Hi, I'd like us to build a survey drone that takes off straight up and then flies on a wing. Surveying offices, mapping contractors and universities would order it from our catalogue, about 100 a year. They drive to site alone in an estate car, so no piece may be longer than 1.6 m when packed. One person should have it rigged in ten minutes without tools. It has to leave from and come back to a 3 m square clearing, then map for two hours at about 80 km/h. It works from -10 to 40 °C and will stand in full sun between flights.

It carries 1.2 kg of payload, and that includes whatever holds and steadies the camera. Customers want to look ahead and straight down, and to take the camera unit off for repair. Use the zoom block we already stock (30 x 30 x 63 mm, 110 g), and our 44.4 V, 33 Ah battery (205 x 100 x 118 mm, 4.72 kg, 200 A time-lag fuse inside). Take-off mass stays under 14 kg. The pilot must be able to stop every motor from a distance, and to cut all power by hand.

We want to sell it at about €15,000 with camera and battery, so parts and labour together should stay below €6,000. The shop is what you'd expect for this trade: mills, lathes, a router, a press brake, plastic forming, several kinds of printer, a paint booth and an assembly room. Our regular suppliers do castings, mouldings, composite lay-up, sheet metal, springs, wood, rubber, circuit boards and the usual motors and radios.

The designer's answer:

**What two hours and a small clearing ask for**

I size everything at 14 kg, or 137 N. There are three load cases: hover with thrust to spare, a 3 g pull-up (412 N of lift), and a vertical landing. The battery holds 44.4 x 33 = 1,465 Wh.

A plain multirotor loses at once. With four 386 mm rotors, each lifts 34 N and the ideal power is 1.5 kW. At 55% overall efficiency that is 2.7 kW, or 61 A, and the pack is flat in 32 minutes.

On a wing with a lift-to-drag ratio of about 10, drag is 14 N. At 22 m/s and 60% efficiency that takes about 510 W, or 11.5 A. Two hours use 23 Ah and three minutes of hover 3 Ah, so about 7 Ah remain for electronics and reserve.

**Separate rotors for lifting and for cruising**

Tilting the front rotors would save the cruise motor. But the hover propeller has 127 mm of pitch, which at 9,200 rpm advances only 19.5 m/s, below cruising speed. More pitch would spoil the hover, and both pivots would carry full thrust. So four fixed rotors lift, and a pusher with 305 mm of pitch (47 m/s at the same speed) drives. It sits behind the tail, which leaves the nose free for the airspeed probe.

The rotors stand 820 mm apart across and 765 mm fore and aft. The rear discs clear the trailing edge by about 33 mm, so much larger rotors would need longer booms. The rotors' middle is at x 453.5 and the payload hangs at x 459, so changing the camera hardly shifts the balance. The battery sits forward, at x 127 to 332, to balance the tail.

**A wing that comes apart**

A one-piece 2.5 m wing breaks the packing limit, so it parts at the fuselage into two panels of 1.14 m. Area is about 0.55 m². With a maximum lift coefficient of 1.3, 14 kg stalls near 64 km/h, which leaves a modest margin under 80.

Lift goes into a carbon joiner of 17.9 x 14 mm. At 3 g the root moment is 93 N m, which gives 264 MPa. The weaker place is the 15.9 x 14 mm spar just outboard of the boom: 122 N at 0.37 m gives about 290 MPa. A tube with mostly lengthwise fibres bears roughly twice that. Full rotor thrust puts only 32 N m into the root.

**Skins that the price allows**

Laid-up carbon would be stiffer and lighter. But six large skins at perhaps 2.5 hours each are 15 hours an aircraft, before painting. Injection tools a metre long can't be paid off at 100 a year. So the fuselage halves and wing skins are vacuum-formed ASA, 1.2 mm thick, routed to shape. Laser-cut 3 mm birch formers and ribs hold them, and stringers stiffen the upper wing skins.

Most of the smaller curved shapes are sintered PA12: hatches, fairings, tail and control surfaces. They need no tools, but they do need powder exits and no knife edges. Each aileron is made in two lengths, 306 mm and, with its tenon, 210 mm, so that each stands upright in the printer.

ASA grows about 0.09 mm per kelvin more than carbon over a wing panel. The spar is therefore bonded only at the boom and slides elsewhere, with 2 mm of room at the root and 3 mm at the tip. That covers -20 to 65 °C.

**Booms, rotors and legs**

Each lift motor drives its propeller directly. Peak thrust is an estimated 54 N, so four give 216 N, 1.57 times the weight. Hovering takes about 0.75 N m at 7,300 rpm against 0.8 rated. That leaves 6% on an estimate, so torque and winding heat must be measured, and a stronger motor chosen if they are too high. Full thrust takes about 1.2 against 1.5 peak. The pusher needs about 0.7 N m in cruise against 0.9.

Boom tubes are 20 x 18 mm carbon. Thrust gives 18.5 N m at the front tube's inner end, or 69 MPa even if the tube works alone. Between the tubes the sintered pod alone carries the moment, about 19 N m at the front screw. I want that load-tested.

A fin under each pod and one under the tail are the legs. They save a separate undercarriage, but they are short.

**A camera that looks under the belly**

The camera sits in a 100 mm ball, partly sunk into a well. Pan covers ±150°, tilt runs from 90° up to 30° past straight down, and roll covers ±85°. Gears would add play, so three gimbal motors drive directly. A 0.25 kg ball 5 mm off balance needs 0.012 N m about the tilt axis, against 0.03 rated. Roll carries less than that. Pan feels gravity only when the aircraft tilts: 0.4 kg, 5 mm off balance at 30°, takes 0.01 N m against 0.08. A 6804 bearing supports the ball opposite the tilt motor.

The turret hangs on spacers from a plate that rests on top of rubber balls. The turret's weight presses them, and the plate can't fall through the floor below, so a torn ball can't drop it. Four screws and one plug release it from below.

**Control surfaces**

Full cruise pressure of 302 Pa over a whole aileron, acting at mid-chord, gives 0.07 N m. A ruddervator needs 0.04. Each has its own servo of 0.3 N m rated, through equal 15 mm cranks. The link's 49 N at stall goes through an aluminium horn whose eye sits on the hinge wire and whose tang is bonded into the flap.

**Power that connects itself**

Loose connectors cost time in the field and get forgotten. At each wing root and each boom, a D-sub with four 55 A contacts mates as the parts go together. Its pin half floats 0.4 mm each way, so it bears no flight load. Controllers are limited to 45 A. All five at that limit draw 225 A for seconds. That is within the main plug's 300 A peak, and above the battery's 200 A fuse only for as long as its time lag allows.

That plug stands upright under the nose hatch and is also the main switch. Radio motor stop halts all five drives. Two lift controllers share a finned cooler under each pod. With 260 cm² and 25 W/m²K it gives 1.5 K/W, so 35 W raises it 53 K in free air, and more behind its guard.

**Building, rigging, repairing**

The frame goes into the right fuselage skin, and the left skin closes it. Wings are built on their spars and closed with the upper skin. The avionics box, autopilot and radios go in through the rear hatch afterwards and come out the same way.

In the field, wings slide onto two joiners, and tail panels plug in with a spar and a pin of their own; a sprung plunger holds each. Two thumb screws hold each boom. Propellers can stay on, blades along the boom.

**Check against the brief**

- Payload 1.2 kg: met in the mass budget and thrust. The mounting still needs its load test.
- Mass under 14 kg: met on budget so far, 11.88 kg with the 0.55 kg turret and 12.5 kg with full payload. The 1.5 kg left must also take the contactor, fuses, longer legs and landing receiver or sensor named below. To be weighed with them.
- Two hours at 80 km/h: to be tested. The drag is estimated.
- 3 m clearing: met for size, with a 2.5 m span. That leaves 0.25 m on each side, while a plain satellite fix can err by a metre or more. It needs a receiver corrected from a ground station, or a sensor that finds a landing marker; neither is in the model yet. Landing accuracy is then to be tested. Missed on rough ground: the ball clears the floor by 8 mm and the pusher by 18 mm. It needs a hard, level pad and a touchdown below about 0.5 m/s. The pod legs and the tail fin must be longer; how much has to be worked out for grass and harder touchdowns, and longer ones bend more.
- Packed length 1.6 m: met. The fuselage is longest at 1,417 mm with probe and motor shaft.
- Rigging without tools: met. Ten minutes: to be tested.
- -10 to 40 °C and sun: tube clearances met. ASA grows far more than the birch bonded to it, so those bonds shear when hot, and I use an elastic adhesive there. But 45 K of warming moves the skin about 0.4 mm past each end of a 217 mm rib, and the bond line is only 0.12 mm. That shears it by over three times its thickness, where about once is usual for such adhesives, so it must be thicker; the new gap has to be worked out. Even without a guard, a lift cooler could reach 93 °C in 40 °C air. Hands hold the pod there when a boom comes off, so a slotted PA12 guard keeps them 4 mm from the fins. The bonds are to be tested, and so is the cooler with its guard on, which slows the air. The battery's capacity at -10 °C, and its heat in the closed bay in full sun, have to be worked out from its maker's data.
- View straight down, removable camera unit: met. View ahead: met only in part. With the camera level, the nose hides whatever lies more than about 5° above the line of sight, so wide shots must look slightly down. I'd ask the buyer whether that is enough, since a cure means hanging the turret lower and adding as much to the legs.
- Stock battery and camera: met. The camera's small M2 screws need a pull test.
- Remote stop: met by radio. Hand cut-off: missed while the rotors turn. The main plug lies under the nose hatch, behind two knobs. The front rotors also spin about 150 mm from the fuselage there, so it may be pulled only once they stand still. There is no contactor, and motor branches have no fuses of their own. The main lead needs a contactor that can break 225 A and stays shut in flight, opened by a switch at a wing tip, clear of the rotors. The root plug's five signal contacts are all taken, so the switch needs a small plug of its own that mates with the wing. Each branch needs a fuse that carries 45 A and protects its leads. Which fuse can break a short depends on the pack's short-circuit current, which its maker has to give. The contactor's place and the wiring of its switch have to be worked out. The model that follows still lacks the contactor with its wing-tip switch and plug, the fuses, the longer legs, the landing receiver or sensor and the thicker bond lines, and all five hold up its release.
- Cost: not costed. Parts and labour must be added up against the €6,000 before release. Formed skins, laser-cut frames and tool-free printed parts serve it.

Other weak spots: the tail fin's foot gives perhaps 10 mm under 20 N from the side, the idler bearing relies on epoxy to take up scatter in its sintered seats, and the battery bay isn't sealed against water. The fin must become stiffer as it grows longer, and the buyer has to say whether the aircraft must stand rain, which would take a sealed bay.

design.py (build123d, millimetres) builds the pieces and their assembly, and ends with product, the parts list, where each made piece names the folder of its shop programs. Its other words: bodies: what moves as one, the first standing still; joins: how the copies of a body hold; joints: a tree, each at 0 in the pose drawn; loops: pins that close a linkage; cables: drawn only; order: each copy with the way it comes from, and how far; show: about six seconds of the product at work; yearly: how many are made in a year; spec: the ratings, loads, sizes and flows of such a product; drives: what moves each axis; tools: tool points with their payload; balances: it walks, flies, swims or balances. Part 1 of 5:

FILE: design.py
"""Lift-plus-cruise survey aircraft. x runs aft from the nose, y to the right wing, z up from the floor."""
import math
from bisect import bisect
from functools import cache

from build123d import *


# ---------------------------------------------------------------- walls, fits and screws
SKIN = 1.2
SHELL, WALL = 0.9, 1.2
BOND = 0.12  # bond line between a skin and what lies inside it
SEAM, WING_SEAM = 0.08, 0.07  # half the bond line between two skins
LINING, LINING_BACK = SKIN + BOND, 2.8  # depth of both faces of a frame under a skin
PLY = 3
GLUE_PLAY, SLIDE_PLAY, PANEL_GAP = 0.3, 0.3, 0.4  # in sintered and laser-cut pieces
EDGE_LAND = 0.9  # a sintered edge that would run out to nothing is cut square at this thickness
DRILL_PLAY = 0.1
CLOSE_PLAY, SLIP_PLAY = 0.05, 0.1  # off the ground tubes and pins that go into reamed holes
RELIEF = 0.4  # a reamed socket is wider over this share of its diameter at the floor, where the reamer doesn't reach
SMALL_PILOT = 1.7  # for tapping screws of 2.2
CLEAR = {2: 2.4, 2.2: 2.5, 2.5: 2.9, 3: 3.4, 4: 4.5}

# ---------------------------------------------------------------- fuselage
HULL = [  # x, half width, top, bottom, fullness of the section
    (0, 0, 140, 140, 2.1), (8, 26, 164, 121, 2.1), (25, 44, 185, 108, 2.1), (60, 63, 208, 96, 2.2), (120, 79, 234, 85, 2.3),
    (200, 88, 254, 80, 2.4), (320, 93, 267, 77, 2.5), (450, 92, 271, 78, 2.6), (600, 86, 265, 89, 2.7), (750, 69, 257, 114, 2.7),
    (900, 51, 251, 146, 2.8), (1050, 35, 246, 175, 2.8), (1160, 28, 245, 190, 2.5), (1255, 23, 244, 198, 2.0)]
NOSE_Z, TAIL_X, THRUST_Z = HULL[0][2], HULL[-1][0], 221
CONE_X, CONE_LAP = 1030, 10  # the tail cone is a piece of its own
NECK_D, NECK_LENGTH = 12, 3  # spigot for the pitot cone
PITOT_SEAT_X = (12, 16)  # second seat of the probe
PITOT_D, PITOT_TIP, PITOT_CONE_D, PITOT_BORE, PITOT_SOCKET = 5, -72, 16, 5.1, 12.2
PITOT_CONE = [(PITOT_CONE_D / 2, 0), (PITOT_CONE_D / 2, 1.5), (7, 4.5), (3.4, 16)]  # radius, distance ahead
NOSE_HATCH = ((68, 181), (308, 215), (331, 295), (35, 295))  # openings as seen from the side: x, z
REAR_HATCH = ((654, 223), (843, 221), (880, 295), (635, 295))
OPENING_ROUND, FRAME_LAP, FRAME_LIP = 12, 7, 5
SEAL, SEAL_SEAT, FRAME_BACK = (4, 2), 2.6, 3.9  # foam tape, squeezed by 30%; depth of its seat and of the frame's back
NOSE_KNOB, REAR_KNOB = (301, 61), (839, 66)  # x, angle round the fuselage
NOSE_TONGUE, REAR_TONGUE, TONGUE_WIDTH = (58.5, 5.1), (644, 4.9), 12  # x and depth of the tip; each reaches 3 under the frame
KNOB_D, KNOB_STEM_D, KNOB_HEIGHT, KNOB_COLLAR, KNOB_HEAD = 6, 3, 10, 1, 4
KNOB_THREAD, KNOB_SHANK, KNOB_SEAT = 2.5, 6, 2
KNOB_PAD, KNOB_WASHER = 0.2, (0.8, 0.65)  # the flat on the hatch; the rubber washer, free and squeezed
ANTENNA_X, ANTENNA_D, ANTENNA_Z, ANTENNA_SCREWS = 572, 64, (282, 290), 52
COMPASS_X, COMPASS_COVER_D, PORT_X, PORT_CAP_D = 947, 42, 455, 30
LEAD_HOLE_Y, LEAD_HOLE_D = 6, 5  # under the antenna and the compass
PANEL_LAP, STRIP = 6, (20, 1)  # the belly panels lap under the skins, and strips back the seam between the skins
STRIPS = {  # angle round the fuselage, from x, to x
    "Front crown strip": (90, 332, 634), "Rear crown strip": (90, 868, 1019), "Front keel strip": (-90, 25, 361), "Middle keel strip": (-90, 557, 718), "Rear keel strip": (-90, 876, 1019)}
COOLER_BAY, KEEL_COOLER_X, KEEL_COOLER_DEPTH = ((725, 117.5), (725, 60), (869, 60), (869, 147.5)), 797, 3.2  # the pusher's controller has its fins in the airstream
COOLER_EDGES = (  # x, y where the panel's face and its lap have thinned to the land; the adhesive fills the seam
    [(725, 27), (728, 35.5), (731, 40.3), (736, 41.7), (800, 39.8), (840, 37.2), (854, 36.3), (860, 33.6), (866, 23)],
    [(719, 34), (722, 41.4), (726, 47.4), (733, 49.6), (750, 48.9), (800, 46.4), (840, 43.6), (854, 42.6), (864, 38.2), (872, 28)])

# ---------------------------------------------------------------- frame inside the fuselage
FORMER_X = dict(nose=58, front=162, bay=335, main=384, rear=619, tail=880)  # front faces
BATTERY, BATTERY_ROUND, FOAM = (205, 100, 118), 10, 3
BATTERY_END = FORMER_X["bay"] - FOAM  # puts the centre of gravity at 30% of the mean chord, a few millimetres ahead of the rotors' middle
BATTERY_FRONT = BATTERY_END - BATTERY[0]
TRAY_Z, TRAY_WIDTH, BATTERY_STOP = 100, BATTERY[1] - 2 * BATTERY_ROUND, (15, 40)
STRAP_X, STRAP_WIDTH, STRAP = (200, 280), 20, 1.2
MAIN_PLUG_X, MAIN_PLUG_SIZE, MAIN_PITCH, MAIN_GRIP = 75, (15, 34), 16, 22  # a QS10 plug: it stands upright ahead of the pack, with 40 free on each side for the fingers
SHELF_Z, SHELF_END, MAIN_WAY = 140, 88, (-66, 158)  # the socket's shelf; y, z where its leads pass the pack
SIDE_WAY_Y = 76  # where the leads pass outside the centre walls
MAIN_LEAD_D, BRANCH_D, MAIN_LEAD_Z, BRANCH_Z = 6.5, 4.2, 189, 179  # 8 and 12 AWG, and their heights at the avionics box
CENTRE_WALL_Y, PAYLOAD_Z, DECK_Z, TAB = 60, 148, 160, 24
BOX_X, BOX, BOX_WALL = 732, (128, 88, 32), 1.6
JAW, JAW_SQUEEZE = (5, 60), 0.3  # box and lid grip the power leads at both ends
BOARD, BOARD_CORNER, BOARD_HOLES, BOARD_LIFT = (112, 72, 1.6), 3, (102, 62), 6
LID_SCREWS, BLIND_NUT_D = (120, 80), 4
AUTOPILOT, AUTOPILOT_AT, AUTOPILOT_PAD, AUTOPILOT_CUBE = (62, 44, 12), (-20, -6), FOAM, (38, 38, 20)  # on the lid
RADIO, RADIO_AT, TRANSPONDER, TRANSPONDER_AT, LID = (30, 22, 6), (34, 8), (26, 22, 6), (32, -22), 2
CONTROL_BOX, CONTROL_BOX_X, VIDEO_RADIO, AIRSPEED, COMPASS = (56, 45, 19), 850, (50, 36, 12), (22, 30, 10), (20, 20, 3)
BUTTON_X, BUTTON_D, SENSOR_HOLE, SENSOR_AT = 700, 8, (68, 168), (65, 141)  # the button is on the right side; y, z on the front former
WING_PADS = [(-50.5, 5.5), (-40, 12), (-50.5, 19), (-40, 26)]  # screw terminals: plus on the board's right half, minus mirrored, so that lugs side by side have one pole
WING_TERMINALS = {1: (2, 1, 3, 0), -1: (1, 2, 0, 3)}  # which of them feed the right and the left root plug's contacts: plus, minus, plus, minus
BATTERY_PADS, PUSHER_PADS, TERMINAL = [(-15, 5), (-28, -6)], [(50.5, 6), (50.5, -6)], 6  # plus, minus; height of the terminals
PRESS_PITCH, PRESS_HOLE = 2.54, 1.5  # the battery's terminals are pressed in with 4 x 4 pins
RAIL_PADS = {"5V": (6, 29), "7V4": (22, 29), "12V": (36, 29)}  # JST XH, JST VH and Molex Micro-Fit 3.0, so that no lead fits another rail
MICRO_FIT_PITCH = 3

# ---------------------------------------------------------------- wing, in its own frame: y from the root joint
ROOT_Y, ROOT_Z, DIHEDRAL = 113, 214, 1.4
PANEL, SKIN_GAP = 1003, 0.15  # length of the skins; the tip is a piece of its own
LEADING, TRAILING = (345, 419), (617, 593)  # x at the root and at the end of the skins
THICKNESS, CAMBER, CAMBER_AT, BLUNT = 0.13, 0.03, 0.4, 0.7  # NACA 3413
TIP = [  # y, leading edge, trailing edge, rise
    (PANEL, LEADING[1], TRAILING[1], 0), (1022, 420, 593, 0), (1042, 422, 592, 0.5), (1062, 425, 592, 2), (1082, 432, 592, 6),
    (1099, 446, 592, 13), (1115, 470, 591, 22), (1127, 505, 591, 30), (1135, 548, 590, 36), (1138, 578, 590, 39)]
FAIRING = [(ROOT_Y, 0), (104, 0.3), (95, 1), (86, 2.4), (77, 4.8), (68, 8.2), (58, 13)]  # y, swell round the root section
FAIRING_EDGE = [  # x, y where the upper wall has thinned to the land; the adhesive fills the groove beside it
    (345, 86), (365, 81.7), (385, 77.9), (405, 75.3), (430, 74), (455, 74.7), (495, 77.2), (535, 79.5), (575, 80.6)]
BLISTER_Y, BLISTER = -6, [(441, 1.5, 0.3), (447, 4, 3), (456, 5.2, 5), (470, 4.8, 3.8), (484, 3.4, 1.8), (497, 1.5, 0.3)]  # behind each wing latch: x, half width, height
WING = Pos(0, ROOT_Y, ROOT_Z) * Rot(DIHEDRAL, 0, 0)
IN_WING = WING.inverse()
TOOL_SLOPE = 3  # the skins are drawn as they lie in their tools, which rise toward the tip
ON_TOOL = Rot(TOOL_SLOPE, 0, 0)
# The plastic wing grows 0.09 a kelvin more than its carbon tubes. So the spar is bonded in the boom block alone and the sleeve in the root rib alone;
# everywhere else they slide, with room at their ends for -20 to 65 C
SPAR_X, SPAR_Z, SPAR_D, SPAR_Y, SPAR_SOCKETS, SPAR_BOSS, SLEEVE_ROOM = 470, 5, 16, (4.5, 1009), (2.5, 1012), 20, 1.5
JOINER_X, JOINER_Z, JOINER_D, SLEEVE_D, SLEEVE_END = 447, 226.5, 18, 20, 424  # level, in the aircraft's frame
BUFFER = (17, 2.5)  # a foam pad in each boom block gives the joiner its room
JOINER_END = SLEEVE_END + SLEEVE_ROOM - BUFFER[1]
REAR_JOINER_X, REAR_JOINER_Z, REAR_JOINER_D, REAR_JOINER_END = 550, 219.5, 12, 150
LEAD_IN, TUBE_CHAMFER = 1.5, 0.7  # the wing finds the rear joiner from 1 degree aside
RIB_Y = (150, 400, 495.5, 620, 751.5, 880)  # middles
HINGE_RIBS, WEB_X, ROOT_RIB, BLOCK_WIDTH, TIP_LAP = (2, 4), 555, 12, 36, 12
STRINGER, STRINGER_X, NOTCH_PLAY = (2, 6), (435, 482, 521), 0.2
NOSE_STRIP, NOSE_STRIP_Y, NOSE_BACK, NOSE_FLAT = (11, 0.8), (ROOT_RIB + 1, PANEL - TIP_LAP - 1), 12, 0.6  # depth and wall of the strip inside the leading edge, where the ribs begin
SWEEP = math.degrees(math.atan((LEADING[1] - LEADING[0]) / PANEL))
ON_NOSE = Pos(LEADING[0], 0, 0) * Rot(0, 0, -SWEEP)  # y along the leading edge
SERVO_LEAD_X, LIGHT_LEAD_X = 505, 546
LIGHT = Pos(515, 1129, 31) * Rot(-64, 0, 0)

# D-sub 9W4 (IEC 60807-3, shell 3): flange 53 x 12.5, screws 47 apart, flange faces 6.1 to 6.9 apart when mated
PLUG_FLANGE, PLUG_SCREWS, PLUG_GAP, PLUG_X = (53, 12.5, 0.8), 47, 6.5, 512
PLUG_SHELL, SOCKET_SHELL, PLUG_BACK = 5.9, 6.2, (41.3, 10.7, 4)  # heights over the flange; the shell behind it
PLUG_MATED = PLUG_GAP + 2 * PLUG_FLANGE[2]
PLUG_CONTACTS = (-16, -9, 9, 16)
PLUG_FLOAT, FLOAT_BORE, FLOAT_BUSH = 0.4, 2.3, (3.8, 1.2, 6, 0.5)  # the pins' half floats on two bushes (sleeve, its length, head, its height), and bears no flight load
ROOT_PLUG = Pos(PLUG_X, ROOT_Y, 220.5) * Rot(90, 0, 0)  # the middle of a mated pair; the pins point along z
BOOM_PLUG_Z = 214.5
PINS, SOCKETS = Pos(0, 0, -PLUG_MATED / 2), Pos(0, 0, PLUG_MATED / 2) * Rot(180, 0, 0)
LATCH_LENGTH, LATCH_WIDTH, LATCH_PLATE, KNUCKLE, KNUCKLE_GAP, LATCH_PIN = 20, 9, 1.5, 6, 0.1, 2.5
LATCH_SCREWS = [(-6, 6.2), (6, 6.2)]
LATCH_THREAD, LATCH_STROKE, LATCH_KNOB, LATCH_MOUTH = 4, 3.5, (5.6, 4), 3.7  # a captive sprung plunger, whose tapered nose draws the seam shut
WING_LATCH_X, TAIL_LATCH_X = 426, 1105

# ---------------------------------------------------------------- tail, in its own frame: y along the panel
TAIL_Y, TAIL_Z, TAIL_ANGLE, TAIL_THICKNESS = 35, 233.5, 30, 0.1
TAIL_PLAN = [(0, 1035, 1234), (284, 1141, 1268)]  # y, leading edge, trailing edge
TAIL_TIP = [TAIL_PLAN[1], (296, 1147, 1269), (308, 1157, 1271), (320, 1172, 1272), (331, 1192, 1274), (338, 1217, 1275), (341, 1249, 1276)]
TAIL = Pos(0, TAIL_Y, TAIL_Z) * Rot(TAIL_ANGLE, 0, 0)
TAIL_SPAR_X, TAIL_SPAR_D, TAIL_SPAR_Y = 1120, 8, (-36, 172)
TAIL_PIN_X, TAIL_PIN_D, TAIL_PIN_LENGTH, TAIL_PIN_HOLE, TAIL_PLUG_X, TAIL_PLUG = 1178, 4, 20, 12, 1150, (10, 4, 7)
FOOT = 1.5  # rubber pads under the legs and the fin
FIN = [(26, 1172, 1253), (205, 1040, 1229)]  # z, leading edge, trailing edge
FIN_TOE = [(FOOT, 1203, 1256), (6, 1192, 1256), (12, 1184, 1255), (19, 1177, 1254), FIN[0]]
FIN_THICKNESS, FIN_SHOE_X, FIN_SHOE = 0.1, 1231, (58, 7, 2.5)
FIN_FRAME_X, FIN_FRAME, FIN_FRAME_Z = (1130, 1160, 1190), 2, 155  # the fin is the third leg, and frames tie both its walls to the cone: front faces, thickness, lower end
FIN_FRAME_WAY, FIN_FRAME_WAY_Z = (38, 22), 216  # an upright slot in each frame passes the motor and servo leads

# ---------------------------------------------------------------- control surfaces, in the frame of the horn: y along the hinge
AILERON_HINGE = Pos(568, 735, 2.7)
AILERON = [(-236, 5.3, 37), (266, 3.9, 25)]  # y, nose radius, chord behind the hinge
AILERON_DROP, AILERON_BAY_X, AILERON_RANGE, AILERON_WIRE_Y = 2.7, 564, 20, (-245, 277)
BAY_CORNER = 1.6  # left by the router
RUDDER_HINGE = Pos(1218, 135, 0) * Rot(0, 0, -math.degrees(math.atan((TAIL_PLAN[1][2] - TAIL_PLAN[0][2]) / TAIL_PLAN[1][0])))
RUDDER = [(-108, 4.1, 32), (149, 3.9, 32)]
RUDDER_RANGE, RUDDER_WIRE_Y = 25, (-134, 158)
AILERON_JOINT_Y, AILERON_TENON = 70, ((3, 12), 14, (-2, 0.8))  # two lengths, so that each stands upright in the printer; x, length and z of the tenon
WIRE_D, END_PLAY, AILERON_END_PLAY = 2, 0.5, 2  # the outer hinge rib locates the aileron, whose ends are free to grow
WIRE_BORE, END_WALL, HORN_EYE = 2.05, 3, 5.2  # the wire runs in drilled holes: in both end walls of a flap, and in its horn
LINK, CRANK, LINK_PLATE, LINK_PLAY, LINK_SCREW = 60, 15, 2, 0.2, 2
LINK_EYE_D, LINK_BUSH_D, LINK_BUSH_BORE, LINK_FLANGE = 3.5, 3.44, 2.1, (6, 0.6)
CRANK_Y = -LINK_PLATE - LINK_PLAY  # middle of the servo arm and of the horn
TANG = (4, 14, 0.5)  # the horn's tang: from x, to x, top
SERVO, SERVO_LUGS, SERVO_LUG = ((-7, 23), (-36, -6), (-5, 5)), [(-11, -12), (16, -40)], 1.6  # 30 x 30 x 10 case about its shaft
BAY_CENTRE, BAY, BAY_SCREWS = (-54, -21), (50, 54), (43, 47)

# ---------------------------------------------------------------- booms, in their own frame: y from the boom's middle
BOOM_Y, BOOM_Z = 410, 191.5
BOOM = Pos(0, BOOM_Y, 0)
ROTOR_X = (71, 836)
ARM_WIDTH, ARM_HEIGHT, ARM_ROUND, PAD_D, PAD_BLEND = 28, 25, 11, 78, 80
ARM_LENGTH = 218  # from the rotor's axis to the joint with the pod
BOOM_BOTTOM, BOOM_TOP = BOOM_Z - ARM_HEIGHT / 2, BOOM_Z + ARM_HEIGHT / 2
POD_X = (ROTOR_X[0] + ARM_LENGTH, ROTOR_X[1] - ARM_LENGTH)
POD = [  # x, width, top, corner radius
    (POD_X[0], ARM_WIDTH, BOOM_TOP, ARM_ROUND), (305, ARM_WIDTH, BOOM_TOP, ARM_ROUND), (322, 29, 206, 11), (340, 31, 211, 11), (358, 33, 218, 10),
    (380, 35, 224, 8), (430, 36, 226, 6), (540, 36, 226, 6), (575, 33, 224, 8), (598, 30, 213, 10), (POD_X[1], ARM_WIDTH, BOOM_TOP, ARM_ROUND)]
SADDLE_PLAY = 0.3
SEAT_Y, SEAT_D, LAND, BOOM_KEY = 13, 8, 14, (3, 10)  # the wing stands on four level seats, two beside each screw; a dowel in the outboard front one keeps left and right apart
ARM_KEY = (6, 12.5, 6)  # two lugs clock each arm in the pod: length, reach from the axis, height
POD_ROOF, POD_FLOOR, POD_BAY_WIDTH = 3, 5, 29  # between its tubes the pod alone bears 36 N m, at 100 N on a pad
LEG_FRAME_X, LEG_FRAME_Z, LEG_ROOT = (345, 372), 160, ((344, 356), 150)  # frames and a solid root tie the leg to pod and tube
LEG_ROD_D, LEG_ROD_AT, LEG_ROD_LENGTH = 6, 0.32, 178
LEG = [(5, 375, 413), (183, 323, 403)]  # z, leading edge, trailing edge
LEG_THICKNESS, SHOE_X, SHOE = 0.22, 393, (46, 9)
BOOM_TUBE_D, BOOM_TUBE_START, BOOM_TUBE_ENDS = 20, 44, (414, 553)
BOOM_SCREWS, BUSH_SEAT = [(428, 210.5, 244), (558, 216, 235.5)], 5  # x, z of the seats, z of the head; each bush stands on a shoulder so far above the seats
BOOM_THREAD, BOOM_BUSH_D, BOOM_BUSH_BORE, THUMB_D, THUMB_HEIGHT, THUMB_GRIP = 5, 8, 5.5, 11, 10, 7.5
COOLER_X, COOLER, COOLER_SCREWS, CONTROLLER = 510, (134, 33, 2), 125, (56, 28, 13)  # the controllers hang under the pod's floor, clear of what bears load
COOLER_FIN, COOLER_FIN_Y, COOLER_MITRE = (1, 14), (4, 10, 16), 45  # 260 cm2: 1.5 K/W in the 25 W/m2K of a hover, so 53 K at 35 W, and more behind a guard
GUARD_GAP, GUARD_WALL, GUARD_TAB, GUARD_SLOTS = 2, 2, (6, 3), (4, 6.5, 5.4)  # tab: width, thickness; slots: width, pitch along the guard and across its ends
COOLER_Z, CONTROLLER_PITCH, POD_HATCH = BOOM_BOTTOM - CONTROLLER[2] - 0.5, CONTROLLER[0] + 4, ((458, 548), 20)  # leads and their plugs lie in the pod, over this opening

# ---------------------------------------------------------------- lift and cruise drives
MOTOR_D, MOTOR_Z, MOTOR_HEIGHT, MOTOR_CIRCLE, BOWL_D = 54, 184, 37, 30, 57  # four M3 on a 30 circle
MOTOR_PLATE_D, MOTOR_PLATE = 61, 3
ROTOR_D, ROTOR_PITCH, HUB_D, HUB_HEIGHT, HUB_PILOT, HUB_SCREWS, HUB_PLATE = 386, 127, 20, 4, 4, 12, 2  # two M3, 12 apart
ROTOR_BLADE = [  # share of the radius, chord, offset toward the leading edge
    (0.03, 16, 0), (0.09, 17, 0), (0.16, 21, -1), (0.24, 34, -5), (0.33, 44, -7), (0.45, 42, -6), (0.6, 36, -3), (0.75, 29, -1), (0.88, 21, 1), (0.96, 14, 2), (1, 6, 3)]
ROTOR_ANGLES = (12, -52, -5, 10)  # front right, rear right, front left, rear left
PUSHER_MOTOR_D, PUSHER_MOTOR_LENGTH, PUSHER_CIRCLE, PUSHER_SHAFT = 50, 62, 30, 8  # four M4 on a 30 circle
MOUNT_SEAT, MOUNT_FLANGE, MOUNT_DEPTH, MOUNT_BORE, MOUNT_GRIP = 40, 2.5, 18, 20, 11
MOUNT_D, MOUNT_ROWS, MOUNT_SCREW_Y, MOUNT_POCKET = MOUNT_SEAT - SLIP_PLAY, (6, 14), 22.5, 7.5  # two rows of screws, from the cone's end; their spot faces
PUSHER_D, PUSHER_PITCH, PUSHER_HUB_D, PUSHER_HUB, PUSHER_ANGLE = 406, 305, 26, 12, 97
PUSHER_BLADE = [(0.04, 20, 0), (0.1, 20, 0), (0.18, 25, 0), (0.28, 34, -1), (0.4, 39, -2), (0.55, 37, -2), (0.7, 31, -2), (0.85, 22, -3), (0.95, 13, -4), (1, 5, -6)]

# ---------------------------------------------------------------- camera turret, in its own frame about the ball's centre
TURRET_X, TURRET_Z, BALL_R, BALL_HALF, BALL_WALL, BALL_SPLIT = 459, 58, 50, 29.5, 1.5, -26
TURRET = Pos(TURRET_X, 0, TURRET_Z)
WELL = ((368, 148), (368, 40), (550, 40), (550, 148))  # the belly panel round the turret
WELL_D, WELL_TOP = 120, 126
WINDOW_D, WINDOW_X, WINDOW = 30, -46.5, 1.5
CHEEK_Y, CHEEK_SCREW_R, CHEEK_RING_D = (30.5, 32.5), 30, 42
BRIDGE_Z, BRIDGE_WIDTH, BRIDGE_SCREWS = (51.5, 54.5), 26, [(-7, 49.5), (7, 49.5)]
SMALL_MOTOR, PAN_MOTOR = (28, 14, 12, 2, 5), (40, 17.5, 20, 2.5, 8)  # diameter, length, screw circle, thread, bore
MOTOR_FACE = 26  # where the rotors of the tilt and roll motors lie
IDLER = (20, 32, 7)  # bearing 6804, set in epoxy that takes up the scatter of both sintered seats
CAMERA, CAMERA_X, CAMERA_SCREW_X, BALL_SCREW_Z = 30, (-30, 21), -2, 33
TURRET_PLATE_Z, TURRET_PLATE, TURRET_PLATE_D, TURRET_SCREWS = TURRET_Z + BRIDGE_Z[1] + PAN_MOTOR[1], 2, 117, (46, 99)
DAMPERS, DAMPER_NECK, DAMPER_PLATE, DAMPER_GAP, CABLE_HOLE = (84, 60), 7, 3, 13, 72  # the damper plate lies on the balls, over the payload plate, and cannot fall through it
DAMPER_PLATE_Z = PAYLOAD_Z + PLY + DAMPER_GAP
SPACER_AF, SPACER_LENGTH, SPACER_HOLE = 5.5, DAMPER_PLATE_Z - TURRET_PLATE_Z - TURRET_PLATE, 11
TURRET_PLUG_X, TURRET_PLUG = -18, (6, 20, 9)
PAN_RANGE, TILT_RANGE, ROLL_RANGE = (-150, 150), (-120, 90), (-85, 85)
PAN_STOP_R, PAN_LUG = 24, (14, 5, 66)  # a lug on the bridge meets a screw in the plate at 158 degrees: width, depth, top
TILT_STOP_R, TILT_PEG, TILT_OVERRUN = 19.5, 3, 3  # a peg on the motor arm runs in a groove of the ball
ROLL_LUG, ROLL_STOP = (4, 23), (20, (-6, -3))  # a lug on the cradle meets a rib on each wall at 92 degrees


# ================================================================ shapes that several pieces share
UP = (Align.CENTER, Align.CENTER, Align.MIN)
DOWN = (Align.CENTER, Align.CENTER, Align.MAX)
CUT, KEEP = Mode.SUBTRACT, Mode.INTERSECT


def blend(rows, at):
    """The row at a place between the given ones, on smooth curves that never overshoot them."""
    k = min(max(bisect([r[0] for r in rows], at) - 1, 0), len(rows) - 2)
    step = rows[k + 1][0] - rows[k][0]
    t = (at - rows[k][0]) / step

    def slope(j, i):
        near = [(rows[m + 1][i] - rows[m][i]) / (rows[m + 1][0] - rows[m][0]) for m in (j - 1, j) if 0 <= m < len(rows) - 1]
        return 2 * near[0] * near[-1] / (near[0] + near[-1]) if near[0] * near[-1] > 0 else 0

    return [(1 + 2 * t) * (1 - t) ** 2 * rows[k][i] + t * (1 - t) ** 2 * step * slope(k, i)
            + t * t * (3 - 2 * t) * rows[k + 1][i] + t * t * (t - 1) * step * slope(k + 1, i) for i in range(1, len(rows[0]))]


def between(a, b, share):
    return a + (b - a) * share


def solve(function, low, high):
    """Where a function changes its sign."""
    for _ in range(30):
        middle = (low + high) / 2
        low, high = (middle, high) if (function(middle) > 0) == (function(low) > 0) else (low, middle)
    return low


def curve(points, closed=False):
    return Edge.make_spline(points, periodic=closed, parameters=list(range(len(points) + closed)))


def brick(x=(-100, 1500), y=(-1300, 1300), z=(-500, 500)):
    """A box between two values on each axis."""
    return Solid.make_box(abs(x[1] - x[0]), abs(y[1] - y[0]), abs(z[1] - z[0]), Plane((min(x), min(y), min(z))))


def rod(d, start, end):
    way = Vector(end) - Vector(start)
    return Solid.make_cylinder(d / 2, way.length, Plane(start, z_dir=way))


def rod_x(d, x, y=0, z=0):
    return rod(d, (x[0], y, z), (x[1], y, z))


def rod_y(d, y, x=0, z=0):
    return rod(d, (x, y[0], z), (x, y[1], z))


def rod_z(d, z, x=0, y=0):
    return rod(d, (x, y, z[0]), (x, y, z[1]))


def circle_of(diameter, count=4, start=45):
    return [(diameter / 2 * math.cos(a), diameter / 2 * math.sin(a)) for a in (math.radians(start + 360 * k / count) for k in range(count))]


def corners(size, centre=(0, 0)):
    return [(centre[0] + i * size[0] / 2, centre[1] + j * size[1] / 2) for i in (-1, 1) for j in (-1, 1)]


def other_side(place):
    """The left-hand place that matches a right-hand one."""
    plane, flip = Plane(place), lambda v: (v.X, -v.Y, v.Z)
    return Location(Plane(flip(plane.origin), flip(plane.x_dir), flip(plane.z_dir)))


def both(*places):
    """Right-hand places, then their left-hand twins."""
    return [*places, *map(other_side, places)]


def both_flat(*places):
    """The same for a flat piece, which is turned over on the left."""
    return [*places, *(other_side(place) * Rot(180, 0, 0) for place in places)]


def left_hand(make):
    """The mirrored piece."""
    with BuildPart() as part:
        add(make())
        mirror(about=Plane.XZ, mode=Mode.REPLACE)
    return part.part


def turned(*profile):
    """A round piece from its half section (radius, z)."""
    with BuildPart() as part:
        with BuildSketch(Plane.XZ):
            Polygon(*profile, align=None)
        revolve(axis=Axis.Z)
    return part.part


def socket_y(d, mouth, floor, x=0, z=0):
    """A blind hole that is reamed after sintering."""
    return rod_y(d, (mouth, floor), x, z) + rod_y(d + SLIDE_PLAY, (floor + math.copysign(RELIEF * d, mouth - floor), floor), x, z)


def mouth_chamfer(place, d, size):
    """The lead-in of a hole whose mouth is at that place and looks along its z."""
    return Solid.make_cone(d / 2 - 0.1, d / 2 + size + 0.5, size + 0.6, Plane(place * Pos(0, 0, -size - 0.1)))


def edge_trim(edge, beyond):
    """What comes off a thin edge to leave its land: an upright prism from the line (x, y) to the y beyond it, on that side of the aircraft."""
    line = [(x, math.copysign(*blend(edge, x), beyond)) for x in (between(edge[0][0], edge[-1][0], k / 50) for k in range(51))]
    with BuildPart() as prism:
        with BuildSketch():
            with BuildLine():
                Spline(*line)
                Polyline(line[0], (line[0][0], beyond), (line[-1][0], beyond), line[-1])
            make_face()
        extrude(amount=300, dir=(0, 0, 1))
    return prism.part


# ---------------------------------------------------------------- fuselage surface
HULL_CURVES = [(math.sqrt(x), *rest) for x, *rest in HULL]


def hull_point(x, angle, inset=0.0):
    """A point of the fuselage and its outward normal; the angle runs from the right side over the top."""
    def skin(x, a):
        half, top, bottom, n = blend(HULL_CURVES, math.sqrt(x))
        cos, sin = math.cos(math.radians(a)), math.sin(math.radians(a))
        r = (abs(cos) ** n + abs(sin) ** n) ** (-1 / n)
        return Vector(x, half * r * cos, (top + bottom) / 2 + (top - bottom) / 2 * r * sin)

    base = max(x - inset, 0.1)
    for _ in range(4 if inset else 1):
        point = skin(base, angle)
        normal = (skin(base, angle + 0.01) - point).cross(skin(base + 0.01, angle) - point).normalized()
        base = max(x + inset * normal.X, 0.1)
    point -= normal * inset
    return Vector(x, point.Y, point.Z), normal


def hull_ring(x, inset=0.0):
    return [hull_point(x, 10 * k - 90, inset)[0] for k in range(36)]


def on_hull(x, angle=90):
    """A place on the fuselage, with z along its normal and x aft."""
    point, normal = hull_point(x, angle)
    return Location(Plane(point, Vector(1, 0, 0) - normal * normal.X, normal))


def hull_stations(inset=0.0):
    return [max(inset, 0) + 0.4, *(x for x in (TAIL_X * (k / 30) ** 1.7 for k in range(1, 31)) if x > 2 * inset)]


@cache
def hull(inset=0.0):
    """The fuselage as a solid, so far inside its surface."""
    return Solid.make_loft([Wire([curve(hull_ring(x, inset), True)]) for x in hull_stations(inset)])


@cache
def opening(outline, grow=0.0):
    """An opening as seen from the side, through the whole width."""
    with BuildPart() as prism:
        with BuildSketch(Plane.XZ) as sketch:
            Polygon(*outline, align=None)
            fillet(sketch.vertices(), OPENING_ROUND)
            if grow:
                offset(amount=grow)
        extrude(amount=120, both=True)
    return prism.part


# ---------------------------------------------------------------- wing and tail surfaces
def foil_point(lead, trail, u, side, inset=0.0, thickness=THICKNESS, camber=CAMBER):
    """(x, z) on the upper (side 1) or lower (-1) face of a four-digit NACA section with a blunt trailing edge."""
    def face(u):
        chord = trail - lead
        half = 5 * thickness * (0.2969 * u ** 0.5 - 0.126 * u - 0.3516 * u ** 2 + 0.2843 * u ** 3 - 0.1036 * u ** 4)
        mean = camber * (1 - ((u - CAMBER_AT) / (CAMBER_AT if u < CAMBER_AT else 1 - CAMBER_AT)) ** 2)
        return lead + u * chord, (mean + side * half) * chord + side * BLUNT * u

    (x, z), (x1, z1) = face(u), face(u + 1e-7)
    run = math.hypot(x1 - x, z1 - z)
    return x + side * inset * (z1 - z) / run, z - side * inset * (x1 - x) / run


def spread(start, end, count=14):
    """Shares of the chord that lie close together at the nose."""
    return [between(start ** 0.5, end ** 0.5, k / count) ** 2 for k in range(count + 1)]


def foil(y, lead, trail, inset=0.0, rise=0.0, **shape):
    """A closed section at y; a hollow one ends where it has become 1 mm thin."""
    point = lambda u, side: foil_point(lead, trail, u, side, inset, **shape)
    end = solve(lambda u: point(u, 1)[1] - point(u, -1)[1] - 1, 0.3, 1) if inset > 0 else 1
    shares = spread(0, end)
    points = [point(u, 1) for u in shares[:0:-1]] + [(lead + inset, 0)] + [point(u, -1) for u in shares[1:]]
    points = [Vector(x, y, z + rise) for x, z in points]
    return Wire([curve(points), Edge.make_line(points[-1], points[0])])


def plain_foil(y, lead, trail, inset=0.0, thickness=TAIL_THICKNESS):
    return foil(y, lead, trail, inset, thickness=thickness, camber=0)


def chord_at(y):
    return between(*LEADING, y / PANEL), between(*TRAILING, y / PANEL)


def tail_chord_at(y):
    (_, lead, trail), (end, tip_lead, tip_trail) = TAIL_PLAN
    return between(lead, tip_lead, y / end), between(trail, tip_trail, y / end)


def face_z(chord, x, side, inset=0.0, **shape):
    """Height of a section's upper or lower face."""
    point = lambda u: foil_point(*chord, u, side, inset, **shape)
    return point(solve(lambda u: point(u)[0] - x, 0.001, 1))[1]


def wing_z(x, y, side, inset=0.0):
    return face_z(chord_at(y), x, side, inset)


def tail_z(x, y, side, inset=0.0):
    return face_z(tail_chord_at(y), x, side, inset, thickness=TAIL_THICKNESS, camber=0)


def latch_place(height, x):
    """On the root seam, tangent to the upper face."""
    return Pos(x, 0, height(x, 0, 1) + 0.02) * Rot(0, -math.degrees(math.atan((height(x + 1, 0, 1) - height(x - 1, 0, 1)) / 2)), 0)


WING_LATCH, TAIL_LATCH = latch_place(wing_z, WING_LATCH_X), latch_place(tail_z, TAIL_LATCH_X)
INBOARD = Rot(0, 0, 180)  # the leaf on the fuselage


@cache
def wing_body(inset=0.0):
    return Solid.make_loft([foil(y, *chord_at(y), inset) for y in (-20, PANEL + 20)], ruled=True)


@cache
def tail_body(inset=0.0):
    return Solid.make_loft([plain_foil(y, *tail_chord_at(y), inset) for y in (0, TAIL_PLAN[1][0])], ruled=True)


def upright_blade(rows, thickness, wall=0.0):
    """A leg or fin through level sections (z, leading edge, trailing edge), or the room within its wall."""
    def section(z, lead, trail):
        start, end = lead + 2 * wall, trail - wall / thickness
        return Rot(90, 0, 0) * plain_foil(z, start, end, thickness=(thickness * (trail - lead) - 2 * wall) / (end - start))

    return Solid.make_loft([section(*row) for row in rows])


# ---------------------------------------------------------------- seats that several printed pieces have
def plug_boss():
    """What stays round a D-sub half whose flange lies on z = 0."""
    length, width, _ = PLUG_FLANGE
    with BuildPart() as boss:
        with Locations((0, 0, -2)):
            Box(length + 4, width + 4, 10, align=UP)
        with GridLocations(PLUG_SCREWS, 0, 2, 1):
            Cylinder(3.5, 10, align=DOWN)
    return boss.part


def plug_seat(travel=0):
    """The pocket locates the rear shell, or lets it float by travel each way."""
    length, width, _ = PLUG_FLANGE
    with BuildPart() as seat:
        Box(length + 1, width + 1, 14, align=UP)
        Box(41, 11, 11, align=DOWN)
        Box(*(side + 2 * travel + SLIDE_PLAY for side in PLUG_BACK[:2]), PLUG_BACK[2] + SLIDE_PLAY, align=DOWN)
        with GridLocations(PLUG_SCREWS, 0, 2, 1):
            Cylinder(SMALL_PILOT / 2, 10.5, align=DOWN)
    return seat.part


def latch_boss():
    return brick((-LATCH_LENGTH / 2 - 5, LATCH_LENGTH / 2 + 5), (0, LATCH_WIDTH + 2), (-10, 5))


def latch_pilots():
    return [rod_z(SMALL_PILOT, (-9, 1), x, y) for x, y in LATCH_SCREWS]


def latch_flat():
    return brick((-LATCH_LENGTH / 2 - 4, LATCH_LENGTH / 2 + 4), (-1, LATCH_WIDTH + 0.5), (0, 6))


# ================================================================ fuselage
ROOT_HOLES = [  # x, z, length, width of the ways through the skin, under the fairing
    (JOINER_X, JOINER_Z, SLEEVE_D + 2, SLEEVE_D + 2), (PLUG_X, ROOT_PLUG.position.Z, 46, 13), (REAR_JOINER_X, REAR_JOINER_Z, REAR_JOINER_D + 2, REAR_JOINER_D + 2)]


@cache
def fuselage_half():
    with BuildPart() as half:
        add(hull())
        add(rod_x(NECK_D, (-NECK_LENGTH - 1, 5), z=NOSE_Z))
        add(hull(SKIN), mode=CUT)
        add(rod_x(NECK_D - 2 * SKIN, (-20, 8), z=NOSE_Z), mode=CUT)
        add(brick((-NECK_LENGTH, CONE_X - SKIN_GAP), (SEAM, 120)), mode=KEEP)
        add([opening(NOSE_HATCH), opening(REAR_HATCH), opening(WELL), opening(COOLER_BAY)], mode=CUT)
        with BuildSketch(Plane.XZ):
            for x, z, length, width in ROOT_HOLES:
                with Locations((x, z)):
                    SlotOverall(length, width) if length > width else Circle(width / 2)
        extrude(amount=-120, mode=CUT)
    return half.part


def make_right_fuselage_skin():
    with BuildPart() as skin:
        add(fuselage_half())
        add([rod_z(LEAD_HOLE_D, (230, 290), x, LEAD_HOLE_Y) for x in (ANTENNA_X, COMPASS_X)], mode=CUT)
        add(on_hull(BUTTON_X, 0) * rod_z(BUTTON_D + DRILL_PLAY, (-5, 5)), mode=CUT)
    return skin.part


def make_left_fuselage_skin():
    return left_hand(fuselage_half)


def seam_strip(name):
    """Bonded along the inside of the right skin, so that the left one lands on it."""
    angle, start, end = STRIPS[name]
    with BuildPart() as strip:
        add(hull(LINING))
        add(brick((start, end), (-STRIP[0] / 2, STRIP[0] / 2), (hull_point(end, 0)[0].Z, math.copysign(400, angle))), mode=KEEP)
        add(hull(LINING + STRIP[1]), mode=CUT)
        add([rod_z(LEAD_HOLE_D, (230, 290), x, LEAD_HOLE_Y) for x in (ANTENNA_X, COMPASS_X)], mode=CUT)
    return strip.part


def knob_places(knob):
    return both(on_hull(*knob))


def hatch(outline, knob, tongue):
    """A flush lid: the ramp of its tongue draws its front down on the seal, and two knobs its rear."""
    tongue_x, depth = tongue
    with BuildPart() as room:
        add(hull(SKIN))
        add(opening(outline, FRAME_LAP), mode=KEEP)
        with BuildSketch(Plane(on_hull(tongue_x) * Rot(90, 0, 0))):
            Polygon((2.5, -depth), (2.5, -depth - 1.7), (13, -7.5), (17, 1), (9, 1), (9, 1.6 - depth), align=None)
        extrude(amount=TONGUE_WIDTH / 2, both=True, mode=CUT)
    with BuildPart() as lid:
        add(hull())
        add(opening(outline, -PANEL_GAP), mode=KEEP)
        add(room.part, mode=CUT)
        with Locations(*knob_places(knob)):
            add(rod_z(KNOB_D + 2, (-KNOB_SEAT, KNOB_PAD)))
            add(rod_z(CLEAR[KNOB_THREAD], (-5, 5)), mode=CUT)
    return lid.part


def hatch_frame(outline, knob):
    """The recessed lip round a hatch, with a rebate for the seal."""
    with BuildPart() as rebate:
        add(opening(outline, PANEL_GAP))
        add(hull(SEAL_SEAT), mode=CUT)
    with BuildPart() as frame:
        add(hull(LINING))
        add(opening(outline, FRAME_LAP), mode=KEEP)
        add(opening(outline, -FRAME_LIP), mode=CUT)
        add(hull(FRAME_BACK), mode=CUT)
        add(rebate.part, mode=CUT)
        with Locations(*knob_places(knob)):
            add(rod_z(8, (-KNOB_SEAT - 5.5, -KNOB_SEAT)))
            add(brick((0, 20), (-3.5, 3.5), (-SEAL_SEAT - 3.3, -SEAL_SEAT - 0.5)))
            add(rod_z(KNOB_THREAD + 1, (-9, 0)), mode=CUT)
    return frame.part


def hatch_seal(outline):
    """Foam tape at its free thickness, stuck into the frame's rebate."""
    with BuildPart() as seal:
        add(hull(SEAL_SEAT - SEAL[1]))
        add(opening(outline, SEAL[0] + 0.3 - FRAME_LIP), mode=KEEP)
        add(opening(outline, 0.3 - FRAME_LIP), mode=CUT)
        add(hull(SEAL_SEAT), mode=CUT)
    return seal.part


def make_nose_hatch_seal():
    return hatch_seal(NOSE_HATCH)


def make_rear_hatch_seal():
    return hatch_seal(REAR_HATCH)


def make_nose_hatch():
    return hatch(NOSE_HATCH, NOSE_KNOB, NOSE_TONGUE)


def make_rear_hatch():
    return hatch(REAR_HATCH, REAR_KNOB, REAR_TONGUE)


def make_nose_hatch_frame():
    return hatch_frame(NOSE_HATCH, NOSE_KNOB)


def make_rear_hatch_frame():
    return hatch_frame(REAR_HATCH, REAR_KNOB)


def make_hatch_knob():
    r, stem, shank = KNOB_D / 2, KNOB_STEM_D / 2, KNOB_THREAD / 2
    return turned((0, -KNOB_SHANK), (shank - 0.3, -KNOB_SHANK), (shank, 0.3 - KNOB_SHANK), (shank, 0), (r, 0), (r, KNOB_COLLAR), (stem, KNOB_COLLAR),
                  (stem, KNOB_HEIGHT - KNOB_HEAD), (r, KNOB_HEIGHT - KNOB_HEAD), (r, KNOB_HEIGHT), (0, KNOB_HEIGHT))


def belly_panel(outline, solid, bare=None, edges=None):
    """Lies flush in its opening, and laps under the skins, but for where a former passes (bare); solid stays inside it. A shallow one has its face and its lap cut square along edges."""
    with BuildPart() as field:
        add([opening(outline, -PANEL_LAP), *([brick(bare)] if bare else [])])
        add(hull(SKIN), mode=KEEP)
    with BuildPart() as room:
        add(hull(LINING_BACK))
        add(opening(outline, 2 * PANEL_LAP), mode=KEEP)
        add(field.part)
        add(solid, mode=CUT)
    with BuildPart() as lap:
        add(hull(LINING))
        add(opening(outline, PANEL_LAP), mode=KEEP)
        if edges:
            add([edge_trim(edges[1], side * 100) for side in (1, -1)], mode=CUT)
    with BuildPart() as panel:
        add(hull())
        add(opening(outline, -PANEL_GAP), mode=KEEP)
        if edges:
            add([edge_trim(edges[0], side * 100) for side in (1, -1)], mode=CUT)
        add(lap.part)
        add(room.part, mode=CUT)
    return panel.part


def make_turret_well():
    """The belly panel with the tube in which the turret turns."""
    with BuildPart() as well:
        add(belly_panel(WELL, rod_z(WELL_D + 2 * WALL, (40, WELL_TOP), TURRET_X), (FORMER_X["main"] - GLUE_PLAY, FORMER_X["main"] + PLY + GLUE_PLAY)))
        add(rod_z(WELL_D, (40, WELL_TOP + 1), TURRET_X), mode=CUT)
    return well.part


KEEL_COOLER = on_hull(KEEL_COOLER_X, -90) * Rot(180, 0, 0) * Pos(0, 0, KEEL_COOLER_DEPTH)


def cooler_pilots():
    return [rod_z(SMALL_PILOT, (-1, 6), side * COOLER_SCREWS / 2) for side in (1, -1)]


def make_cooler_panel():
    """The belly panel from which the pusher's controller comes out on its cooler."""
    length, width, _ = COOLER
    with BuildPart() as seat:
        with Locations(KEEL_COOLER):
            add(brick((-length / 2 - 2, length / 2 + 2), (-width, width), (-10, 1.5)))
            add([rod_z(6, (0, 7), side * COOLER_SCREWS / 2) for side in (1, -1)])
    with BuildPart() as panel:
        add(belly_panel(COOLER_BAY, seat.part, edges=COOLER_EDGES))
        with Locations(KEEL_COOLER):
            Box(length + 2 * SLIDE_PLAY, width + 2 * SLIDE_PLAY, 10, align=DOWN, mode=CUT)
            Box(COOLER_SCREWS - 9, CONTROLLER[1] + 1, 10, mode=CUT)
            add(cooler_pilots(), mode=CUT)
    return panel.part


def make_pitot_cone():
    """z points forward; the counterbore takes the spigot of both skins."""
    bore, socket = PITOT_BORE / 2, PITOT_SOCKET / 2
    return turned((socket, 0), *PITOT_CONE, (bore, PITOT_CONE[-1][1]), (bore, NECK_LENGTH + 0.5), (socket, NECK_LENGTH + 0.5))

def make_pitot_seat():
    """Holds the probe's rear end, so that a knock doesn't prise the cone off."""
    with BuildPart() as seat:
        add(hull(LINING))
        add(brick(PITOT_SEAT_X), mode=KEEP)
        extrude(seat.faces().sort_by(Axis.X)[-1], amount=EDGE_LAND)
        add([rod_x(PITOT_D + GLUE_PLAY, (0, 30), z=NOSE_Z), *(rod_x(16, (0, 30), y, NOSE_Z + 3) for y in (-16, 16))], mode=CUT)
    return seat.part


@cache
def make_right_fairing():
    """Blends the wing root into the fuselage, and carries joiners, socket and latch."""
    def body(inset, rows):
        chord = TRAILING[0] - LEADING[0]
        return Solid.make_loft([WING * foil(y - ROOT_Y, LEADING[0] - swell, TRAILING[0] + swell / 2, inset, thickness=THICKNESS + 2 * swell / chord) for y, swell in rows])

    with BuildPart() as room:
        add(body(WALL + 0.3, [(FAIRING[0][0] - 2.5, 0), *FAIRING[1:]]))
        add([rod_y(SLEEVE_D + 4, (50, 120), JOINER_X, JOINER_Z), rod_y(REAR_JOINER_D + 4, (50, 120), REAR_JOINER_X, REAR_JOINER_Z)], mode=CUT)
        add([ROOT_PLUG * SOCKETS * plug_boss(), WING * WING_LATCH * INBOARD * latch_boss()], mode=CUT)
    with BuildPart() as ridge:
        for x, half, height in BLISTER:
            with BuildSketch(Plane(WING * Plane.YZ.offset(x).location)):
                with Locations((BLISTER_Y, wing_z(x, 0, 1) - 1)):
                    Ellipse(half, height + 1)
        loft()
    with BuildPart() as fairing:
        add([body(0, FAIRING), ridge.part])
        add(room.part, mode=CUT)
        add(hull(-SEAM), mode=CUT)
        add(edge_trim(FAIRING_EDGE, FAIRING[-1][0]), mode=CUT)
        add([rod_y(SLEEVE_D + GLUE_PLAY, (50, 120), JOINER_X, JOINER_Z), rod_y(REAR_JOINER_D, (50, 120), REAR_JOINER_X, REAR_JOINER_Z)], mode=CUT)
        add(ROOT_PLUG * SOCKETS * plug_seat(), mode=CUT)
        with Locations(WING * WING_LATCH * INBOARD):
            add([latch_flat(), *latch_pilots()], mode=CUT)
    return fairing.part


def make_left_fairing():
    return left_hand(make_right_fairing)


def make_tail_cone():
    """The end of the fuselage with both tail roots and the ventral fin."""
    def stub(inset, start):
        return Solid.make_loft([plain_foil(start, *TAIL_PLAN[0][1:], inset), plain_foil(-26, *TAIL_PLAN[0][1:], inset, TAIL_THICKNESS + 0.03)], ruled=True)

    def sides(shape):
        return [TAIL * shape, (TAIL * shape).mirror(Plane.XZ)]

    with BuildPart() as lap:
        add(hull(LINING))
        add(brick((CONE_X - CONE_LAP, CONE_X + 1)), mode=KEEP)
    with BuildPart() as mouth:
        add(hull(LINING_BACK))
        add(brick((CONE_X - 2 * CONE_LAP, CONE_X + 5)), mode=KEEP)
    with BuildPart() as frames:
        add([brick((x, x + FIN_FRAME), z=(FIN_FRAME_Z, 260)) for x in FIN_FRAME_X])
        with BuildSketch(Plane.YZ.offset(CONE_X)):
            with Locations((0, FIN_FRAME_WAY_Z)):
                SlotOverall(*FIN_FRAME_WAY, rotation=90)
        extrude(amount=TAIL_X - CONE_X, mode=CUT)
    with BuildPart() as room:
        add(hull(WALL))
        add(brick((CONE_X + 3, TAIL_X - MOUNT_DEPTH - 1)), mode=KEEP)
        add(sides(stub(WALL, -2.5)))
        add(upright_blade([(FIN[0][0] + 2, FIN[0][1] - 1.5, FIN[0][2]), FIN[1]], FIN_THICKNESS, WALL))
        add(sides(rod_y(TAIL_SPAR_D + 4, (TAIL_SPAR_Y[0] - 8, 1), TAIL_SPAR_X)), mode=CUT)
        add(sides(rod_y(TAIL_PIN_D + 4, (-TAIL_PIN_HOLE - 2, 1), TAIL_PIN_X)), mode=CUT)
        add(sides(brick((TAIL_PLUG_X - 7, TAIL_PLUG_X + 7), (-TAIL_PLUG[2], 1), (-4, 4))), mode=CUT)
        add(sides(TAIL_LATCH * INBOARD * latch_boss()), mode=CUT)
        add(frames.part, mode=CUT)
    with BuildPart() as cone:
        add(hull())
        add(brick((CONE_X, TAIL_X + 1)), mode=KEEP)
        add(lap.part)
        add(sides(stub(0, 0)))
        add([upright_blade(FIN, FIN_THICKNESS), upright_blade(FIN_TOE, FIN_THICKNESS)])
        with BuildSketch(Plane.XY.offset(FOOT)):
            with Locations((FIN_SHOE_X, 0)):
                SlotOverall(*FIN_SHOE[:2])
        extrude(amount=FIN_SHOE[2])
        add(room.part, mode=CUT)
        add(mouth.part, mode=CUT)
        add(rod_x(MOUNT_SEAT, (TAIL_X - MOUNT_DEPTH - 2, TAIL_X + 1), z=THRUST_Z), mode=CUT)
        for row in MOUNT_ROWS:
            add([rod_y(CLEAR[3], (-30, 30), TAIL_X - row, THRUST_Z), *(rod_y(6.5, (side * MOUNT_SCREW_Y, side * 30), TAIL_X - row, THRUST_Z) for side in (1, -1))], mode=CUT)
        add(brick((1231, 1238), (-7, 7), (190, 205)), mode=CUT)  # motor leads
        add(sides(socket_y(TAIL_SPAR_D, 1, TAIL_SPAR_Y[0] - 1, TAIL_SPAR_X)), mode=CUT)
        add(sides(rod_y(TAIL_PIN_D + DRILL_PLAY, (-TAIL_PIN_HOLE, 1), TAIL_PIN_X)), mode=CUT)
        add(sides(mouth_chamfer(Pos(TAIL_SPAR_X, 0, 0) * Rot(-90, 0, 0), TAIL_SPAR_D, TUBE_CHAMFER)), mode=CUT)
        add(sides(tail_plug_pocket()), mode=CUT)
        for shape in (latch_flat(), *latch_pilots()):
            add(sides(TAIL_LATCH * INBOARD * shape), mode=CUT)
    return cone.part


def tail_plug_pocket():
    """Plug and socket are bedded in it, while they are mated, in soft silicone, which lets them float."""
    length, width, depth = TAIL_PLUG
    x, z = (length + GLUE_PLAY) / 2, (width + GLUE_PLAY) / 2
    return brick((TAIL_PLUG_X - x, TAIL_PLUG_X + x), (-depth - 1, depth + 1), (-z, z))


def make_pusher_mount():
    """z points aft; the flange lies on the end of the cone."""
    with BuildPart() as mount:
        add(turned((MOUNT_BORE / 2, -MOUNT_DEPTH), (MOUNT_D / 2 - 0.5, -MOUNT_DEPTH), (MOUNT_D / 2, 0.5 - MOUNT_DEPTH), (MOUNT_D / 2, 0), (HULL[-1][1], 0),
                   (HULL[-1][1], MOUNT_FLANGE), (MOUNT_BORE / 2, MOUNT_FLANGE)))
        with Locations(*circle_of(PUSHER_CIRCLE)):
            Hole(CLEAR[4] / 2)
        add([rod_z(MOUNT_POCKET, (-MOUNT_DEPTH, MOUNT_FLANGE - MOUNT_GRIP), x, y) for x, y in circle_of(PUSHER_CIRCLE)], mode=CUT)
        add([rod_y(3, (-MOUNT_SEAT, MOUNT_SEAT), z=-row) for row in MOUNT_ROWS], mode=CUT)
    return mount.part


def make_antenna_pedestal():
    top, r = ANTENNA_Z[0], ANTENNA_D / 2 - 1
    with BuildPart() as pedestal:
        with Locations((ANTENNA_X, 0)):
            add(turned((10, top - 24), (15, top - 24), (15, top - 13), (r - 2, top - 7), (r, top - 3), (r, top), (21, top), (21, top - 5), (10, top - 11)))
        add(hull(-SEAM), mode=CUT)
        add([rod_z(SMALL_PILOT, (top - 6, top), ANTENNA_X, side * ANTENNA_SCREWS / 2) for side in (1, -1)], mode=CUT)
    return pedestal.part


def blister(x, diameter, height, room=None):
    """A low round cap on the fuselage's back."""
    r = diameter / 2
    with BuildPart() as cap:
        with Locations(on_hull(x)):
            add(turned((0, -6), (r, -6), (r, height - 2.5), (r - 0.6, height - 1.2), (r - 1.6, height - 0.4), (r - 3, height), (0, height)))
            if room:
                add(rod_z(room, (-7, height - WALL)), mode=CUT)
        add(hull(-SEAM), mode=CUT)
    return cap.part


def make_compass_cover():
    return blister(COMPASS_X, COMPASS_COVER_D, 5, COMPASS_COVER_D - 8)


def make_port_cap():
    """A blank cap."""
    return blister(PORT_X, PORT_CAP_D, 1.6)


# ---------------------------------------------------------------- plywood frame; formers are drawn in (y, z)
BAY_WIDTH, MAIN_SLOT = BATTERY[1] + 4, (26, 12)  # the slots pass the main leads with their lugs


def former_outline(name):
    """The inside of the skins at the narrower face of a former, cut flat to pass the strips at crown and keel."""
    x = FORMER_X[name] + PLY * (FORMER_X[name] > 400)
    edge = lambda angle: hull_point(x, angle, LINING + STRIP[1] + BOND)[0]
    bottom, top = (edge(solve(lambda angle: edge(angle).Y - STRIP[0] / 2, 0, end)).Z for end in (-90, 90))
    return Face(Wire([curve([Vector(p.Y, p.Z) for p in hull_ring(x, LINING)], True)])) & Pos(0, (top + bottom) / 2) * Face.make_rect(300, top - bottom)


def tab_slots(*slots):
    """Slots (u, v, width, height) for the tabs of other plates."""
    return [Pos(u, v) * Face.make_rect(width + GLUE_PLAY, height + GLUE_PLAY) for u, v, width, height in slots]


def make_nose_former():
    with BuildPart() as former:
        with BuildSketch():
            add(former_outline("nose"))
            with Locations((0, SHELF_Z + 12)):
                Rectangle(200, 100, align=(Align.CENTER, Align.MIN), mode=CUT)
            with Locations((-30, 123), (30, 123)):
                Circle(10, mode=CUT)
            add(tab_slots((0, SHELF_Z + PLY / 2, 2 * TAB, PLY)), mode=CUT)
        extrude(amount=PLY)
    return former.part


def make_plug_shelf():
    """Carries the main socket, between the nose former and both skins."""
    start = FORMER_X["nose"] + PLY
    side = lambda x: hull_point(x, solve(lambda angle: hull_point(x, angle, LINING)[0].Z - SHELF_Z, -60, 30), LINING)[0].Y
    edge = [(x, side(x)) for x in (between(start, SHELF_END, k / 4) for k in range(5))]
    with BuildPart() as shelf:
        with BuildSketch():
            with BuildLine():
                Spline(*edge)
                mirror(about=Plane.XZ)
                for x, y in (edge[0], edge[-1]):
                    Line((x, y), (x, -y))
            make_face()
            with Locations((start - PLY / 2, 0)):
                Rectangle(PLY, 2 * TAB)
            add(tab_slots((MAIN_PLUG_X, 0, *MAIN_PLUG_SIZE)), mode=CUT)
        extrude(amount=PLY)
    return shelf.part


def make_front_former():
    with BuildPart() as former:
        with BuildSketch():
            add(former_outline("front"))
            with Locations((0, 182)):
                Rectangle(200, 100, align=(Align.CENTER, Align.MIN), mode=CUT)
            with Locations((0, TRAY_Z + PLY - 1)):
                RectangleRounded(BAY_WIDTH, 200, BATTERY_ROUND + 2, align=(Align.CENTER, Align.MIN), mode=CUT)
            with Locations((0, TRAY_Z)):
                Rectangle(TRAY_WIDTH + GLUE_PLAY, PLY, align=(Align.CENTER, Align.MIN), mode=CUT)
            with Locations(MAIN_WAY):
                SlotOverall(*MAIN_SLOT, rotation=90, mode=CUT)
            with Locations(SENSOR_HOLE):
                Circle(4, mode=CUT)
        extrude(amount=PLY)
    return former.part


def make_bay_former():
    """The battery's rear stop; it shuts the bay off from the turret well and the cooling air."""
    with BuildPart() as former:
        with BuildSketch():
            add(former_outline("bay"))
            add(tab_slots((0, TRAY_Z + PLY / 2, 2 * TAB, PLY)), mode=CUT)
            with Locations(MAIN_WAY):
                SlotOverall(*MAIN_SLOT, rotation=90, mode=CUT)
            with Locations(SENSOR_HOLE):
                Circle(4, mode=CUT)
        extrude(amount=PLY)
    return former.part


WALL_TABS = (PAYLOAD_Z + 26, PAYLOAD_Z + 68)  # heights of the centre walls' tabs
WALL_SLOTS = [(side * (CENTRE_WALL_Y + PLY / 2), z, PLY, TAB) for side in (1, -1) for z in WALL_TABS]


def make_main_former():
    with BuildPart() as former:
        with BuildSketch():
            add(former_outline("main"))
            with Locations((0, 143), (0, 208)):
                RectangleRounded(78, 52, 12, mode=CUT)
            with Locations((SIDE_WAY_Y, MAIN_WAY[1]), (-SIDE_WAY_Y, MAIN_WAY[1])):
                SlotOverall(26, 14, rotation=90, mode=CUT)
            add(tab_slots(*WALL_SLOTS), mode=CUT)
        extrude(amount=PLY)
    return former.part


def make_rear_former():
    with BuildPart() as former:
        with BuildSketch():
            add(former_outline("rear"))
            with Locations((0, 207)):
                RectangleRounded(100, 68, 18, mode=CUT)
            with Locations((0, 129)):
                RectangleRounded(96, 42, 18, mode=CUT)
            add(tab_slots((0, DECK_Z + PLY / 2, 2 * TAB, PLY), *WALL_SLOTS), mode=CUT)
        extrude(amount=PLY)
    return former.part


def make_tail_former():
    with BuildPart() as former:
        with BuildSketch():
            add(former_outline("tail"))
            with Locations((0, 204)):
                RectangleRounded(72, 62, 20, mode=CUT)
            with Locations((0, DECK_Z - 7)):
                SlotOverall(18, 7, mode=CUT)  # the pusher's leads
            add(tab_slots((0, DECK_Z + PLY / 2, TAB, PLY)), mode=CUT)
        extrude(amount=PLY)
    return former.part
